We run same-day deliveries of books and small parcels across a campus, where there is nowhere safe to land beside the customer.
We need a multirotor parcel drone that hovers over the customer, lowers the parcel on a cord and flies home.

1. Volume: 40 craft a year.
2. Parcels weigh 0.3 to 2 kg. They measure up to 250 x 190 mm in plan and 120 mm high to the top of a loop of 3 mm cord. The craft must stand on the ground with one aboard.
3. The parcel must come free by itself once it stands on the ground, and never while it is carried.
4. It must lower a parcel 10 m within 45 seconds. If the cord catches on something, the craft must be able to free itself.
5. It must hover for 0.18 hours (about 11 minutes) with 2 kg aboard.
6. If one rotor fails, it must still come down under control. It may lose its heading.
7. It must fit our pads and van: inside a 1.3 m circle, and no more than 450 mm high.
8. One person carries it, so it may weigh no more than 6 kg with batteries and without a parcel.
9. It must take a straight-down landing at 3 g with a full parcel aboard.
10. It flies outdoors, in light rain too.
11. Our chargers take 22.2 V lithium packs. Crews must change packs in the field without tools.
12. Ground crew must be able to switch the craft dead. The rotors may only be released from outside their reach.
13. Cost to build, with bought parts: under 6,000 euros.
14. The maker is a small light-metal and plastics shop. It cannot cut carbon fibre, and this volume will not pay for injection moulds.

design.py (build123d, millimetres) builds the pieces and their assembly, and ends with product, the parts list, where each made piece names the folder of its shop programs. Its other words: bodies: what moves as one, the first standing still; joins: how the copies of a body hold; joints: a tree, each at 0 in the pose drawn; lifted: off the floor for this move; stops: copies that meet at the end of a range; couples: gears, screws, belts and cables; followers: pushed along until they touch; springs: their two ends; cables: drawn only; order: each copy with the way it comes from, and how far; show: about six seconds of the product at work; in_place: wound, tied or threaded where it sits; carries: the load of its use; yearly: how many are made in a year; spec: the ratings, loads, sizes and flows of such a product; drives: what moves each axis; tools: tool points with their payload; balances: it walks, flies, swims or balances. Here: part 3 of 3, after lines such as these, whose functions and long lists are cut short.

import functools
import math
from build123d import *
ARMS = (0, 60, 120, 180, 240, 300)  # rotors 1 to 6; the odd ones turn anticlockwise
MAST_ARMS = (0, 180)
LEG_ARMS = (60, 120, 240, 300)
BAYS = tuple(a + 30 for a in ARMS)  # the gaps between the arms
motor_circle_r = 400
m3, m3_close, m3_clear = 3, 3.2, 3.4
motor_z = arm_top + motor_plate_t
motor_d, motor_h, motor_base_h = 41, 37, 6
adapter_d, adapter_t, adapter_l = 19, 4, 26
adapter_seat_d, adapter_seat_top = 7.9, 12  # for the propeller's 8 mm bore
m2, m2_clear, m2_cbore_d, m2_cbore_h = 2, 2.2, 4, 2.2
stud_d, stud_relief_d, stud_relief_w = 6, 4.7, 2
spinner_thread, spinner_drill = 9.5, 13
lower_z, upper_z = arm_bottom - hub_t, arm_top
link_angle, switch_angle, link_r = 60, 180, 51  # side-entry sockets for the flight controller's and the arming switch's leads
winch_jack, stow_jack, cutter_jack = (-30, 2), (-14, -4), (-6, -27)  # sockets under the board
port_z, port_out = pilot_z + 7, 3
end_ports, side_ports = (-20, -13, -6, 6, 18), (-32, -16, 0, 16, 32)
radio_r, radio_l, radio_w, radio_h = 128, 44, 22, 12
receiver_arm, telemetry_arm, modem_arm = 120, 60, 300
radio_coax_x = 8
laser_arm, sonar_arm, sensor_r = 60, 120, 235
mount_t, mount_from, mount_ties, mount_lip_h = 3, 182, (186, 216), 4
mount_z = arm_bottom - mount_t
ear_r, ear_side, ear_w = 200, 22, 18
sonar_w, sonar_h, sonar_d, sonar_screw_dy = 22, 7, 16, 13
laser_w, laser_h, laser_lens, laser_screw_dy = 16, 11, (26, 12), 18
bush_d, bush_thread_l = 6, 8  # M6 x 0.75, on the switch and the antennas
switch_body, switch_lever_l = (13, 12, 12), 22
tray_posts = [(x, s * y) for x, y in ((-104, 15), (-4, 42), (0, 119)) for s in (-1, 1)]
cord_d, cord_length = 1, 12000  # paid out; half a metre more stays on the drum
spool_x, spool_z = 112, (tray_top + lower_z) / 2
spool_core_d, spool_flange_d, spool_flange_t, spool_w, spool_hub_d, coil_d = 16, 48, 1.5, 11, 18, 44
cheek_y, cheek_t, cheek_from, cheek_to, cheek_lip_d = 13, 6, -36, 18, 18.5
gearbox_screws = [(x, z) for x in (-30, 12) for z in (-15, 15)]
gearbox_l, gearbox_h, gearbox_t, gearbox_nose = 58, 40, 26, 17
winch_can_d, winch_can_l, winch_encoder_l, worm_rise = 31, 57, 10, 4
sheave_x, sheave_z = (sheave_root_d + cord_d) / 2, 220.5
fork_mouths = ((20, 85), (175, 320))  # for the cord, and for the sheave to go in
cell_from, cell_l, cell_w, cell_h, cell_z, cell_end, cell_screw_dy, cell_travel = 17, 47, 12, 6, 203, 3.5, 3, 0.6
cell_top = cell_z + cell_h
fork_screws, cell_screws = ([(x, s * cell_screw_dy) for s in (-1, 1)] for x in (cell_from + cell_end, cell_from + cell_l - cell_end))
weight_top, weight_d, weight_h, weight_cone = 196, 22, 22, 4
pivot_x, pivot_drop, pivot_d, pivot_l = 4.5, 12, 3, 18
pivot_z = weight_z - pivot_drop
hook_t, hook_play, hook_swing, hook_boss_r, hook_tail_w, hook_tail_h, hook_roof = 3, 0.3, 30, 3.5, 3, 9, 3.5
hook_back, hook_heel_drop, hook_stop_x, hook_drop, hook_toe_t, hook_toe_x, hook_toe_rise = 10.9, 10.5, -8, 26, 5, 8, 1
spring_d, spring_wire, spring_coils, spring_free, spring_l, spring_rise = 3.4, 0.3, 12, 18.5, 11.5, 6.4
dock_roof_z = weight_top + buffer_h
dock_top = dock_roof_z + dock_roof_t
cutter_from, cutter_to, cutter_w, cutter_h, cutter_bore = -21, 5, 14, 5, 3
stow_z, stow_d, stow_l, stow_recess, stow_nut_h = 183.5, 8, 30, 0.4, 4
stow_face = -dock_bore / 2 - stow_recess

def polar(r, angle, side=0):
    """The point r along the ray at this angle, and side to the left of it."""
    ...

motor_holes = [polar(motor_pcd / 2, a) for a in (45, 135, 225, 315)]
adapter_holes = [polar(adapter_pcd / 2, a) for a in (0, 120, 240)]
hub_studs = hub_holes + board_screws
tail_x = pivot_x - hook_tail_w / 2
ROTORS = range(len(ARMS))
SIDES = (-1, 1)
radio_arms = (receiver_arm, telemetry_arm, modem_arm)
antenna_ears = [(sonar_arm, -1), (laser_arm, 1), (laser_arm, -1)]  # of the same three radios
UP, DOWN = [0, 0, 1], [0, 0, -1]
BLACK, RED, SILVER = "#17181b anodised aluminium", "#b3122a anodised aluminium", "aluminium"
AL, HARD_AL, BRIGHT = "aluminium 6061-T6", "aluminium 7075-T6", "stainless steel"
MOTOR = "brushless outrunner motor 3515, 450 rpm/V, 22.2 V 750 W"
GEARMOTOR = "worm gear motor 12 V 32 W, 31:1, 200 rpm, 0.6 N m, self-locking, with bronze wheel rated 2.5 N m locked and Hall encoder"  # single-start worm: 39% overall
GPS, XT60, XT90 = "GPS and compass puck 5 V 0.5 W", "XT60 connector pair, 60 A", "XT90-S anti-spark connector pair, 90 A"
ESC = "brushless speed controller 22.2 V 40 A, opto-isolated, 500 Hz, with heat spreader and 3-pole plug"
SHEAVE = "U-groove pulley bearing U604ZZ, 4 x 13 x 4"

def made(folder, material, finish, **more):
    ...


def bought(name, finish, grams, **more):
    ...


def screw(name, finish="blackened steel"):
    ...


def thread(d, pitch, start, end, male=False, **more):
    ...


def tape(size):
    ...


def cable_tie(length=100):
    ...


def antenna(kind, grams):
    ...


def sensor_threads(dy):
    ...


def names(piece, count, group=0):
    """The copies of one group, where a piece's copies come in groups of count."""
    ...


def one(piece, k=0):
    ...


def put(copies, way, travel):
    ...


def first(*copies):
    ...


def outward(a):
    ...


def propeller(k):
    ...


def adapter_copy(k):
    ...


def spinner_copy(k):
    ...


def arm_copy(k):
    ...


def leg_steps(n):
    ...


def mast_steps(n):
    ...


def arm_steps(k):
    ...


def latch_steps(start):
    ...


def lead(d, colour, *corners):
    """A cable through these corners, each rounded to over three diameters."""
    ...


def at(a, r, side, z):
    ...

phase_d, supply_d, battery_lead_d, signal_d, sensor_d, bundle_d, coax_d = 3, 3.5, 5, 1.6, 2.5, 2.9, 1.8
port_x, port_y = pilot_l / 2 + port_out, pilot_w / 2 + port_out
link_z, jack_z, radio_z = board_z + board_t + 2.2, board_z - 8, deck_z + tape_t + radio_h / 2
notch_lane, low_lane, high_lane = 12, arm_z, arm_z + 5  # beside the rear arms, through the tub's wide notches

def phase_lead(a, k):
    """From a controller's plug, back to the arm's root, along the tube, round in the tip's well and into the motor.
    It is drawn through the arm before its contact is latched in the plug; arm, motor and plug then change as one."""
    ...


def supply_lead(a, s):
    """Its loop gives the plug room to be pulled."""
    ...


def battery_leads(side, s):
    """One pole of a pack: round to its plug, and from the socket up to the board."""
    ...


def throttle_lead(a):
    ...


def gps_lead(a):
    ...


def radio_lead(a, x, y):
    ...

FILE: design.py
def coax(radio_arm, a, s):
    """From a radio's side, down through the deck and out along a rear arm to its antenna."""
    r, out = radio_r + radio_coax_x, s if a == radio_arm else -s
    over = [] if a == radio_arm else [at(a, r, s * ear_side, radio_z)]
    return lead(coax_d, "black", at(radio_arm, r, out * (radio_w / 2 + port_out), radio_z), at(radio_arm, r, out * ear_side, radio_z), *over, at(a, r, s * ear_side, high_lane + 0.5),
                at(a, 156, s * notch_lane, high_lane), at(a, mount_from, s * notch_lane, high_lane), at(a, ear_r, s * ear_side, high_lane), at(a, ear_r, s * ear_side, mount_z + bush_thread_l))


def range_lead(a, s, width, z):
    """From a range sensor's inner face, in along its arm and up to the flight controller."""
    face, side, low = sensor_r - width / 2, s * notch_lane, mount_z - 4
    return lead(sensor_d, "black", at(a, face, side, low), at(a, face - 8, side, low), at(a, face - 8, side, z), at(a, 150, side, z), at(a, 118, s * 16, z), at(a, 118, s * 16, port_z),
                (-s * 58, end_ports[4], port_z), (-s * port_x, end_ports[4], port_z))


def jack_lead(d, jack, *corners):
    return lead(d, "black", *corners, (*jack, corners[-1][2]), (*jack, jack_z))


link_riser = polar(link_r + 13, link_angle, -21)
winch_tail = (spool_x + gearbox_nose - gearbox_l - winch_can_l - winch_encoder_l, -cheek_y - cheek_t - gearbox_t / 2, spool_z - worm_rise)
cell_tail = (cell_from + cell_l - 2, -cell_w / 2, cell_z + cell_h / 2)
cell_riser = (70, -15)  # in the hub plates' window, clear of their cut edges
turn_mm = math.pi * (spool_core_d + coil_d) / 2 / 360  # cord paid out in one degree, on the mean of core and full coil
stud_thread, nut_thread = ((0, 0, adapter_l), (0, 0, adapter_seat_top + stud_relief_w)), ((0, 0, 0), (0, 0, spinner_thread))
ALL = range(6)

product = {
    "name": "Six-rotor parcel drone",
    "yearly": 40,
    "pieces": {
        "Lower hub plate": made("lower_hub_plate", AL, BLACK),
        "Upper hub plate": made("upper_hub_plate", AL, BLACK),
        "Leg arm": made("leg_arm", AL, BLACK),
        "Mast arm": made("mast_arm", AL, BLACK),
        "Crush spacer": made("crush_spacer", AL, SILVER),
        "Root bush": made("root_bush", "PA12", "black plastic"),
        "Nut block": made("nut_block", AL, SILVER),
        "Nut bar": made("nut_bar", AL, SILVER),
        "Arm cap": made("arm_cap", "PA12", "black plastic"),
        "Leg bracket": made("leg_bracket", "PA12", "black plastic"),
        "Hip shim": made("hip_shim", AL, SILVER),
        "Motor plate": made("motor_plate", AL, BLACK),
        "Prop adapter": made("prop_adapter", HARD_AL, BLACK, threads=[thread(stud_d, 1, *stud_thread, True)]),
        "Left-hand adapter": made("left_hand_adapter", HARD_AL, BLACK, threads=[thread(stud_d, 1, *stud_thread, True, left=True)]),
        "Prop washer": made("prop_washer", AL, BLACK),
        "Spinner": made("spinner", AL, BLACK, threads=[thread(stud_d, 1, *nut_thread)]),
        "Left-hand spinner": made("left_hand_spinner", AL, BLACK, threads=[thread(stud_d, 1, *nut_thread, left=True)]),
        "Upper leg plate": made("upper_leg_plate", AL, SILVER),
        "Lower leg plate": made("lower_leg_plate", AL, SILVER),
        "Short leg spacer": made("short_leg_spacer", AL, SILVER),
        "Long leg spacer": made("long_leg_spacer", AL, SILVER),
        "Foot": made("foot", "rubber EPDM", "black rubber"),
        "Mast base": made("mast_base", AL, RED),
        "Mast rod": made("mast_rod", HARD_AL, BLACK),
        "Mast head": made("mast_head", AL, RED),
        "Power board": made("power_board", "FR4", "green plastic"),
        "Board standoff": made("board_standoff", AL, SILVER),
        "Hub post": made("hub_post", AL, SILVER),
        "Laser bracket": made("laser_bracket", "PA12", "black plastic"),
        "Sonar bracket": made("sonar_bracket", "PA12", "black plastic"),
        "Controller shelf": made("controller_shelf", "phenolic laminate", "dark grey plastic"),
        "Winch cheek": made("winch_cheek", AL, SILVER),
        "Spool": made("spool", AL, SILVER),
        "Hook weight": made("hook_weight", "stainless steel 303", "stainless steel"),
        "Hook housing": made("hook_housing", "PA12", "black plastic"),
        "Hook": made("hook", AL, SILVER),
        "Hook spring": made("hook_spring", "stainless steel 304", "stainless steel"),
        "Dock": made("dock", "PA12", "black plastic"),
        "Sheave fork": made("sheave_fork", "PA12", "black plastic"),
        "Battery tray": made("battery_tray", AL, BLACK),
        "Tray post": made("tray_post", AL, SILVER),
        "Cord eye": made("cord_eye", "acetal (POM)", "white plastic"),
        "Tub": made("tub", "ASA", "#141416 plastic"),
        "Cover": made("cover", "ASA", "#ffffff plastic"),
        "Cover post": made("cover_post", "PA12", "black plastic"),
        "Latch stud": made("latch_stud", AL, SILVER),

        "Motor base": bought(MOTOR, BLACK, 17, threads=[thread(m3, 0.5, (x, y, 0), (x, y, motor_base_h)) for x, y in motor_holes]),
        "Motor stator": bought(MOTOR, "steel", 44),
        "Motor winding": bought(MOTOR, "copper", 22),
        "Motor bearing": bought(MOTOR, "steel", 2),
        "Motor bell": bought(MOTOR, BLACK, 33, threads=[thread(m2, 0.4, (x, y, motor_h), (x, y, motor_h - 6)) for x, y in adapter_holes]),
        "Motor magnets": bought(MOTOR, "nickel", 16),
        "Motor shaft": bought(MOTOR, "steel", 4),
        "Propeller CCW": bought("propeller 14 x 8 inch, anticlockwise, filled nylon", "#232c3c plastic", 25, material="PA6-GF30"),
        "Propeller CW": bought("propeller 14 x 8 inch, clockwise, filled nylon", "#232c3c plastic", 25, material="PA6-GF30"),
        "Speed controller": bought(ESC, "yellow plastic", 27),
        "Phase plug": bought(ESC, "black plastic", 3),
        "Outlet socket": bought(XT60, "yellow plastic", 3.5),
        "Outlet plug": bought(XT60, "yellow plastic", 3),
        "Battery": bought("lithium polymer battery pack 22.2 V 5000 mAh 25C, with 125 A fuse, protection and thermistor", "#2a4f9a plastic", 750),
        "Battery socket": bought(XT90, "yellow plastic", 8),
        "Battery plug": bought(XT90, "yellow plastic", 7),
        "Battery strap": bought("hook-and-loop strap 20 x 250", "black fabric", 4, material="fabric"),
        "Flight controller": bought("flight controller 5 V 2 W with gyroscopes, accelerometers and barometer", "dark grey plastic", 38),
        "Receiver": bought("radio-control receiver 2.4 GHz, 5 V 0.5 W", "black plastic", 14),
        "Telemetry radio": bought("telemetry radio 915 MHz, 5 V 0.5 W", "grey plastic", 16),
        "Modem": bought("mobile data modem 5 V 1.5 W", "white plastic", 18),
        "GPS case": bought(GPS, "#1c1d21 plastic", 22),
        "GPS dome": bought(GPS, "#dfe5ee plastic", 6),
        "Sonar": bought("ultrasonic range sensor 5 V 0.1 W, IP67", "black plastic", 6, threads=sensor_threads(sonar_screw_dy)),
        "Laser rangefinder": bought("laser range sensor 5 V 0.7 W, IP67", "black plastic", 10, threads=sensor_threads(laser_screw_dy)),
        "Receiver antenna": antenna("2.4 GHz", 3), "Telemetry antenna": antenna("915 MHz", 6), "Modem antenna": antenna("850 to 2100 MHz", 6),
        "Arming switch": bought("sealed locking toggle switch, two poles, 30 V 3 A", "black plastic", 6, threads=[thread(bush_d, 0.75, (0, 0, bush_thread_l), (0, 0, 0), True)]),
        "Arming switch nut": {"bought": "ISO4035 M6x0.75"}, "Antenna nut": {"bought": "ISO4035 M6x0.75"},
        "Stow switch": bought("inductive proximity sensor M8, 12 V, 3 mm range", "steel", 8, threads=[thread(stow_d, 1, (0, 0, 0), (0, 0, stow_l), True)]),
        "Stow switch nut": {"bought": "ISO4035 M8x1"},

        "Load cell": bought("beam load cell 10 kg with amplifier, 5 V 0.05 W", "aluminium", 9,
                            threads=[thread(m3, 0.5, (x, y, cell_z), (x, y, cell_top)) for x, y in cell_screws] + [thread(m3, 0.5, (x, y, cell_top), (x, y, cell_z)) for x, y in fork_screws]),
        "Line cutter": bought("hot-wire line cutter 22.2 V 18 W, 2 s pulse, with thermal fuse", "white plastic", 4),
        "Sheave outer": bought(SHEAVE, "steel", 2), "Sheave inner": bought(SHEAVE, "steel", 0.6),
        "Buffer": bought("self-adhesive foam washer 22 x 6 x 8", "dark grey plastic", 0.4, material="foam"),
        "Winch gearbox": bought(GEARMOTOR, "zinc steel", 225, threads=[thread(m3, 0.5, (x, y, 0), (x, y, 8)) for x, y in gearbox_screws]),
        "Winch shaft": bought(GEARMOTOR, "steel", 40),
        "Spool bearing outer": {"bought": "BEARING 6801"},
        "Spool bearing inner": {"bought": "BEARING 6801"},
        "Cord coil": bought("braided polyethylene cord 1 mm x 12.5 m, 900 N", "yellow plastic", 7, material="fabric"),
        "Damper": bought("hollow silicone damper ball 9 x 6, 0.35 N/mm", "black rubber", 0.3, material="silicone"),
        "Latch ring": bought("elastic rubber band 13 x 2, stretched", "black rubber", 0.2, material="rubber EPDM"),
        "Battery mat": bought("self-adhesive non-slip foam mat 154 x 50 x 2", "dark grey plastic", 2, material="foam"),
        "Socket tie": cable_tie(), "Controller tie": cable_tie(), "Bracket tie": cable_tie(140),
        "Controller pad": bought("self-adhesive thermal pad 42 x 20 x 0.5, 3 W/mK", "grey rubber", 1, material="silicone"),
        "Autopilot pad": tape("60 x 46"), "Radio pad": tape("40 x 18"), "GPS pad": tape("26 round"),
        "Root bolt": {"bought": "STUD M3x25"}, "Mast screw": screw("ISO4762 M3x10"), "Adapter screw": screw("ISO4762 M2x6"),
        "Root nut": {"bought": "ISO4032 M3"}, "Sheave nut": {"bought": "ISO10511 M4"}, "Hook pin": screw("ISO2338 3x18", BRIGHT),
        "Block screw": screw("ISO7380 M3x6", BRIGHT), "Plate screw": screw("ISO7380 M3x10", BRIGHT), "Hip screw": screw("ISO7380 M3x10", BRIGHT),
        "Shin screw": screw("ISO7380 M3x8"), "Knee screw": screw("ISO7380 M3x10"), "Heel screw": screw("ISO7380 M3x10"),
        "Cell screw": screw("ISO7380 M3x35"), "Fork screw": screw("ISO7380 M3x10"), "Sheave axle": screw("ISO7380 M4x20"),
        "Hanger screw": screw("ISO7380 M3x8"), "Tray screw": screw("ISO7380 M3x8"), "Sensor screw": screw("ISO7380 M3x8", BRIGHT),
        "Latch screw": screw("ISO7380 M3x8"), "Motor screw": screw("ISO10642 M3x8"), "Gearbox screw": screw("ISO7380 M3x10"),
        "Post screw": screw("TAPPING 2.9x9.5"), "Dock screw": screw("TAPPING 2.9x9.5"), "Cutter screw": screw("TAPPING 2.2x9.5"),
        "Mast set screw": screw("ISO4026 M3x3"), "Spool set screw": screw("ISO4026 M4x6"), "Hook screw": screw("ISO4026 M3x20", BRIGHT),
    },
    "bodies": {
        "frame": ["Lower hub plate-1"],
        **{f"rotor {k + 1}": [*[one(part, k) for part in ("Motor bell", "Motor magnets", "Motor shaft", "Prop washer")], adapter_copy(k), spinner_copy(k),
                              *names("Adapter screw", 3, k), propeller(k)] for k in ROTORS},
        "spool": ["Spool-1", "Spool set screw-1", "Winch shaft-1", "Cord coil-1", *names("Spool bearing inner", 2)],
        "sheave": ["Sheave outer-1"],
        "hook": ["Hook weight-1", "Hook housing-1", "Hook screw-1", "Hook pin-1", "Hook spring-1"],
        "jaw": ["Hook-1"],
    },
    "joins": [
        *[[one("Arm cap", n), one("Mast arm", n), "glue"] for n in range(2)],
        *[[outside, one("Leg arm", n), "glue"] for n in range(4) for outside in (one("Leg bracket", n), *names("Hip shim", 2, n))],
        *[[one("Long leg spacer", n), one("Leg bracket", n), "glue"] for n in range(4)],
        *[[other, one("Root bush", k), "glue"] for k in ROTORS for other in (arm_copy(k), *names("Crush spacer", 2, k))],
        *[[one("Foot", n), plate, "glue"] for n in range(4) for plate in names("Lower leg plate", 2, n)],
        # self-adhesive foam and pads
        *[[one("Battery mat", k), "Battery tray-1", "glue"] for k in range(2)],
        ["Buffer-1", "Dock-1", "glue"],
        *[[one("GPS pad", n), one(part, n), "glue"] for n in range(2) for part in ("Mast head", "GPS case")],
        *[[one("Controller pad", k), other, "glue"] for k in ALL for other in ("Lower hub plate-1", one("Speed controller", k))],
        *[[one("Radio pad", k), other, "glue"] for k, unit in enumerate(("Receiver-1", "Telemetry radio-1", "Modem-1")) for other in ("Upper hub plate-1", unit)],
        *[["Autopilot pad-1", other, "glue"] for other in ("Controller shelf-1", "Flight controller-1")],
        # clinched: the sheet flows into a groove under the stud's flush head
        *[[stud, "Lower hub plate-1", "press"] for stud in names("Root bolt", len(hub_studs))],
        # bands that close by hook and loop or by a ratchet
        *[[strap, other, "tie"] for k in range(2) for strap in names("Battery strap", 2, k) for other in (one("Battery", k), "Battery tray-1")],
        *[[one("Socket tie", k), other, "tie"] for k in range(2) for other in (one("Battery socket", k), "Battery tray-1")],
        *[[one("Controller tie", k), other, "tie"] for k in ALL for other in (one("Speed controller", k), "Lower hub plate-1")],
        *[[tie, other, "tie"] for n, bracket in enumerate(("Laser bracket-1", "Sonar bracket-1")) for tie in names("Bracket tie", 2, n) for other in (bracket, one("Leg arm", n))],
        *[[one("Outlet socket", k), "Power board-1", "solder"] for k in ALL],
        *[[one("Spool bearing inner", k), "Spool-1", "press"] for k in range(2)],
        ["Hook pin-1", "Hook housing-1", "glue"],
        ["Hook screw-1", "Hook weight-1", "glue"],  # a cross pin with no head to tighten on: thread locker holds it
        ["Cord coil-1", "Spool-1", "linked"],
    ],
    "joints": [
        *[{"name": f"rotor {k + 1}", "type": "hinge", "on": "frame", "moves": f"rotor {k + 1}", "at": at(a, motor_circle_r, 0, motor_z), "axis": DOWN if k % 2 else UP} for k, a in enumerate(ARMS)],
        {"name": "spool", "type": "hinge", "on": "frame", "moves": "spool", "at": [spool_x, 0, spool_z], "axis": [0, -1, 0], "range": [0, round(cord_length / turn_mm)]},
        {"name": "sheave", "type": "hinge", "on": "frame", "moves": "sheave", "at": [sheave_x, 0, sheave_z], "axis": [0, -1, 0]},
        {"name": "cord", "type": "cord", "on": "frame", "moves": "hook", "at": [0, 0, dock_roof_z], "range": [0, cord_length], "lifted": True},
        {"name": "jaw", "type": "hinge", "on": "hook", "moves": "jaw", "at": [pivot_x, 0, pivot_z], "axis": [0, 1, 0], "range": [0, hook_swing]},
    ],
    "stops": [{"joint": "jaw", "at": angle, "between": ["Hook-1", "Hook housing-1"]} for angle in (0, hook_swing)],
    "couples": [{"follows": "cord", "drive": "spool", "ratio": turn_mm, "drum": "Spool-1"}],
    "followers": [{"joint": "jaw", "between": ["Hook-1", "Dock-1"], "toward": 1}],
    "springs": [{"copy": "Hook spring-1", "from": ["hook", [tail_x - spring_l, 0, pivot_z + spring_rise]], "to": ["jaw", [tail_x, 0, pivot_z + spring_rise]]}],
    "drives": [
        *[{"joint": f"rotor {k + 1}", "by": [one("Motor stator", k), one("Motor magnets", k)], "rated": 0.45, "peak": 0.7, "speed": 7500 * 6} for k in ROTORS],
        {"joint": "spool", "by": ["Winch gearbox-1", "Winch shaft-1"], "rated": 0.6, "peak": 0.9, "speed": 200 * 6},  # as driven; locked, the shaft takes 2.5
    ],
    "tools": [{"on": "Hook-1", "at": [0, 0, pivot_z - hook_drop], "payload_kg": 2}],
    "balances": True,
    # 22.2 V, 46 A in loaded hover, 90 A in a climb, 200 A for seconds: two fused packs in parallel, each by 10 AWG leads and an XT90 pair, to the power board.
    # 22.2 V, 33 A each at most: six XT60 outlets, 14 AWG leads, speed controllers; three 16 AWG phase leads through each arm to its motor.
    # 12 V, 3 A: fused step-down converter on the board, to the stow sensor and the winch's H-bridge, with a clamp for what the slowing winch feeds back; one six-core lead to the gearmotor and its encoder.
    # 5 V, 1.5 A: fused step-down converter on the board, by the fourteen-core link to the flight controller, which feeds GPS pucks, radios, sonar, laser and load cell, each by a lead of four cores or more.
    # Throttles: one lead from the flight controller to each speed controller's opto-coupler. The link brings it the shunt's current and the packs' voltage.
    # Radios: a coax from each to its antenna under a rear arm.
    # Main switch: the two poles of the arming switch, in parallel on a four-core lead, enable both converters and feed the gates of the cut-off in the six rotors' return.
    # Stop: the gates stay shorted until the flight controller holds STOP low, on a radio command given from outside the rotors; letting go stops the rotors, and it then stops the winch.
    # Cord: the load cell tells touchdown, release and a snag; on a snag the flight controller fires the cutter, 22.2 V 0.8 A through its own fuse and switch on the board.
    "cables": [
        *[phase_lead(a, k) for a in ARMS for k in range(3)],
        *[supply_lead(a, s) for a in BAYS for s in SIDES],
        *[cable for side in SIDES for s in SIDES for cable in battery_leads(side, s)],
        *[throttle_lead(a) for a in BAYS],
        *[gps_lead(a) for a in MAST_ARMS],
        radio_lead(receiver_arm, side_ports[1], port_y), radio_lead(telemetry_arm, side_ports[3], port_y), radio_lead(modem_arm, side_ports[-1], -port_y),
        *[coax(radio_arm, a, s) for radio_arm, (a, s) in zip(radio_arms, antenna_ears)],
        range_lead(laser_arm, -1, laser_w, low_lane), range_lead(sonar_arm, 1, sonar_w, high_lane),
        lead(bundle_d, "grey", at(link_angle, link_r + 3, 0, link_z), at(link_angle, link_r + 13, 0, link_z), (*link_riser, link_z), (*link_riser, port_z),
             (side_ports[-1], link_riser[1], port_z), (side_ports[-1], port_y, port_z)),
        lead(sensor_d, "red", at(sonar_arm, ear_r - switch_body[0] / 2, ear_side, low_lane), at(sonar_arm, 188, ear_side, low_lane), at(sonar_arm, 180, notch_lane, low_lane),
             at(sonar_arm, 110, notch_lane, low_lane), at(sonar_arm, 96, notch_lane, high_lane), at(switch_angle, link_r + 13, -20, high_lane), at(switch_angle, link_r + 13, 0, link_z), at(switch_angle, link_r + 3, 0, link_z)),
        lead(sensor_d, "grey", cell_tail, (cell_tail[0], cell_riser[1], cell_tail[2]), *[(*cell_riser, z) for z in (lower_z - 5, port_z)], (port_x + 10, end_ports[1], port_z), (port_x, end_ports[1], port_z)),
        jack_lead(bundle_d, winch_jack, winch_tail, (winch_jack[0], *winch_tail[1:])),
        jack_lead(sensor_d, stow_jack, (stow_face - stow_l, 0, stow_z), (stow_face - stow_l - 8, 0, stow_z), (stow_face - stow_l - 8, stow_jack[1], dock_top + 10)),
        jack_lead(sensor_d, cutter_jack, (cutter_jack[0], -cutter_w / 2, dock_top + cutter_h / 2)),
        {"d": cord_d, "finish": "yellow plastic", "through": [["frame", [spool_x, 0, spool_z + coil_d / 2], [-1, 0, 0]], ["frame", [sheave_x, 0, sheave_z + sheave_x], [-1, 0, 0]],
                                                              ["frame", [0, 0, sheave_z], DOWN], ["frame", [0, 0, dock_roof_z], DOWN], ["hook", [0, 0, weight_top], DOWN]]},
    ],
    # Every screw, set screw and plain nut in metal but the spinners goes in with medium thread locker; those through the shells have a nylon patch, as locker crazes ASA.
    # Plugs are listed with their sockets, but come on their own leads and are pushed in later, the packs' last of all
    "order": [
        first("Lower hub plate-1"), put(names("Root bolt", len(hub_studs)), DOWN, 30), put(names("Tray post", len(tray_posts)), DOWN, 20), put(names("Hanger screw", 10)[4:], UP, 15),
        put(names("Board standoff", 4), UP, 30), {"group": "board", "steps": [first("Power board-1"), *[put([one("Outlet socket", k), one("Outlet plug", k)], UP, 15) for k in ALL]]},
        put("@board", UP, 30), put(names("Hub post", 4), UP, 25),
        put(names("Controller pad", 6), UP, 10), *[put([one("Speed controller", k), one("Phase plug", k)], UP, 20) for k in ALL], {"put": names("Controller tie", 6), "in_place": "threaded"},
        *[step for k in ROTORS for step in ({"group": f"arm {k + 1}", "steps": arm_steps(k)}, put(f"@arm {k + 1}", UP, 30))],
        {"group": "deck", "steps": [first("Upper hub plate-1"), put(names("Cover post", 6), UP, 15), put(names("Post screw", 6), DOWN, 15), put(names("Damper", 4), UP, 12)]},
        put("@deck", UP, 30), put(names("Root nut", len(hub_studs)), UP, 8),
        *[step for n, a in enumerate(LEG_ARMS) for step in ({"group": f"leg {n + 1}", "steps": leg_steps(n)}, put(f"@leg {n + 1}", outward(a), 60),
                                                            *[put([*names("Hip screw", 2, 2 * n + side), one("Heel screw", 2 * n + side)], outward(a + 90 * s), 15) for side, s in enumerate(SIDES)])],
        {"group": "tray", "steps": [
            first("Battery tray-1"),
            {"group": "dock", "steps": [
                first("Dock-1"), put("Buffer-1", DOWN, 75), put("Cord eye-1", UP, 10), put("Line cutter-1", UP, 10), put(names("Cutter screw", 2), UP, 12),
                put("Stow switch nut-1", [0, 1, 0], 25), put("Stow switch-1", [-1, 0, 0], 20), put("Stow switch nut-2", [-1, 0, 0], 25)]},
            put("@dock", UP, 45), put(names("Dock screw", 2), DOWN, 12),
            {"group": "sheave", "steps": [
                first("Sheave fork-1"), put(["Sheave outer-1", "Sheave inner-1"], [polar(1, sum(fork_mouths[1]) / 2)[0], 0, polar(1, sum(fork_mouths[1]) / 2)[1]], 25),
                put("Sheave axle-1", [0, 1, 0], 25), put("Sheave nut-1", [0, -1, 0], 10), put("Load cell-1", DOWN, 10), put(names("Fork screw", 2), UP, 15)]},
            put("@sheave", UP, 20), put(names("Cell screw", 2), DOWN, 40),
            # A mandrel in the bearing's seat centres the gearbox's shaft while its four screws are tightened.
            {"group": "winch", "steps": [
                first("Winch cheek-1"), put(["Winch gearbox-1", "Winch shaft-1"], [0, -1, 0], 25), put(names("Gearbox screw", 4), [0, 1, 0], 18),
                {"group": "spool", "steps": [first("Spool-1"), *[put([one("Spool bearing outer", k), one("Spool bearing inner", k)], [0, s, 0], 12) for k, s in enumerate(SIDES)]]},
                put("@spool", [0, 1, 0], 25), put("Spool set screw-1", [1, 0, 0], 25)]},
            put("@winch", [0, -1, 0], 30), put("Winch cheek-2", [0, 1, 0], 15), put(names("Tray screw", 4), DOWN, 12), {"put": ["Cord coil-1"], "in_place": "wound"},
            put(names("Battery mat", 2), UP, 10), *[put([one("Battery socket", k), one("Battery plug", k)], UP, 10) for k in range(2)], {"put": names("Socket tie", 2), "in_place": "threaded"}]},
        put("@tray", DOWN, 60), put(names("Tray screw", 10)[4:], DOWN, 12), put(names("Hanger screw", 4), UP, 30),
        {"group": "hook", "steps": [first("Hook housing-1"), put("Hook spring-1", [1, 0, 0], 25), put("Hook-1", DOWN, 45), put("Hook pin-1", [0, 1, 0], 25),
                                    put("Hook weight-1", UP, 15), put("Hook screw-1", [0, 1, 0], 25)]}, put("@hook", DOWN, 65),
        {"group": "laser", "steps": [first("Laser bracket-1"), put("Laser rangefinder-1", DOWN, 10), put(names("Sensor screw", 2), UP, 12),
                                     put(["Telemetry antenna-1", "Modem antenna-1"], DOWN, 12), put(names("Antenna nut", 3)[1:], UP, 10)]},
        {"group": "sonar", "steps": [first("Sonar bracket-1"), put("Sonar-1", DOWN, 10), put(names("Sensor screw", 2, 1), UP, 12), put("Receiver antenna-1", DOWN, 12),
                                     put("Antenna nut-1", UP, 10), put("Arming switch-1", UP, 25), put("Arming switch nut-1", DOWN, 25)]},
        put("@laser", DOWN, 20), put("@sonar", DOWN, 20), {"put": names("Bracket tie", 4), "in_place": "threaded"},
        put("Controller shelf-1", UP, 10), put("Autopilot pad-1", UP, 10), put("Flight controller-1", UP, 20),
        put(names("Radio pad", 3), UP, 10), put(["Receiver-1", "Telemetry radio-1", "Modem-1"], UP, 20),
        *mast_steps(0), *mast_steps(1),
        put(names("Battery", 2), [-1, 0, 0], 200), {"put": names("Battery strap", 4), "in_place": "threaded"},
        {"group": "tub", "steps": [first("Tub-1"), *latch_steps(0)]}, put("@tub", DOWN, 130),
        {"group": "cover", "steps": [first("Cover-1"), *latch_steps(4)]}, {"put": ["@cover"], "path": [[0, 0, 90], [0, -400, 0]]}, {"put": names("Latch ring", 4), "in_place": "tied"},  # stretched over the studs
        put([propeller(k) for k in ROTORS], UP, 30), put(names("Prop washer", 6), UP, 15), put([spinner_copy(k) for k in ROTORS], UP, 15),
    ],
    "show": [{"move": {**{f"rotor {k + 1}": 360 * turns for k in ROTORS}, "spool": drop / turn_mm, "sheave": math.degrees(drop / sheave_x)}, "seconds": seconds, "steady": True}
             for turns, drop, seconds in ((2, 0, 1.5), (7, 100, 2), (9, 100, 0.7), (14, 0, 2))],
    "carries": [{"on": ["Hook-1"], "newtons": 20}],
    "spec": {"grams": 4700, "size": [None, None, 410], "volts": 22.2, "watts": 1030, "run_hours": 0.18,
             # full thrust on a mast arm and on a leg arm; a landing at 3 g
             "loads": [*[{"on": one("Motor plate", k), "newtons": 30, "way": UP} for k in (0, 1)], {"on": "Upper hub plate-1", "newtons": 103, "way": DOWN}]},
}
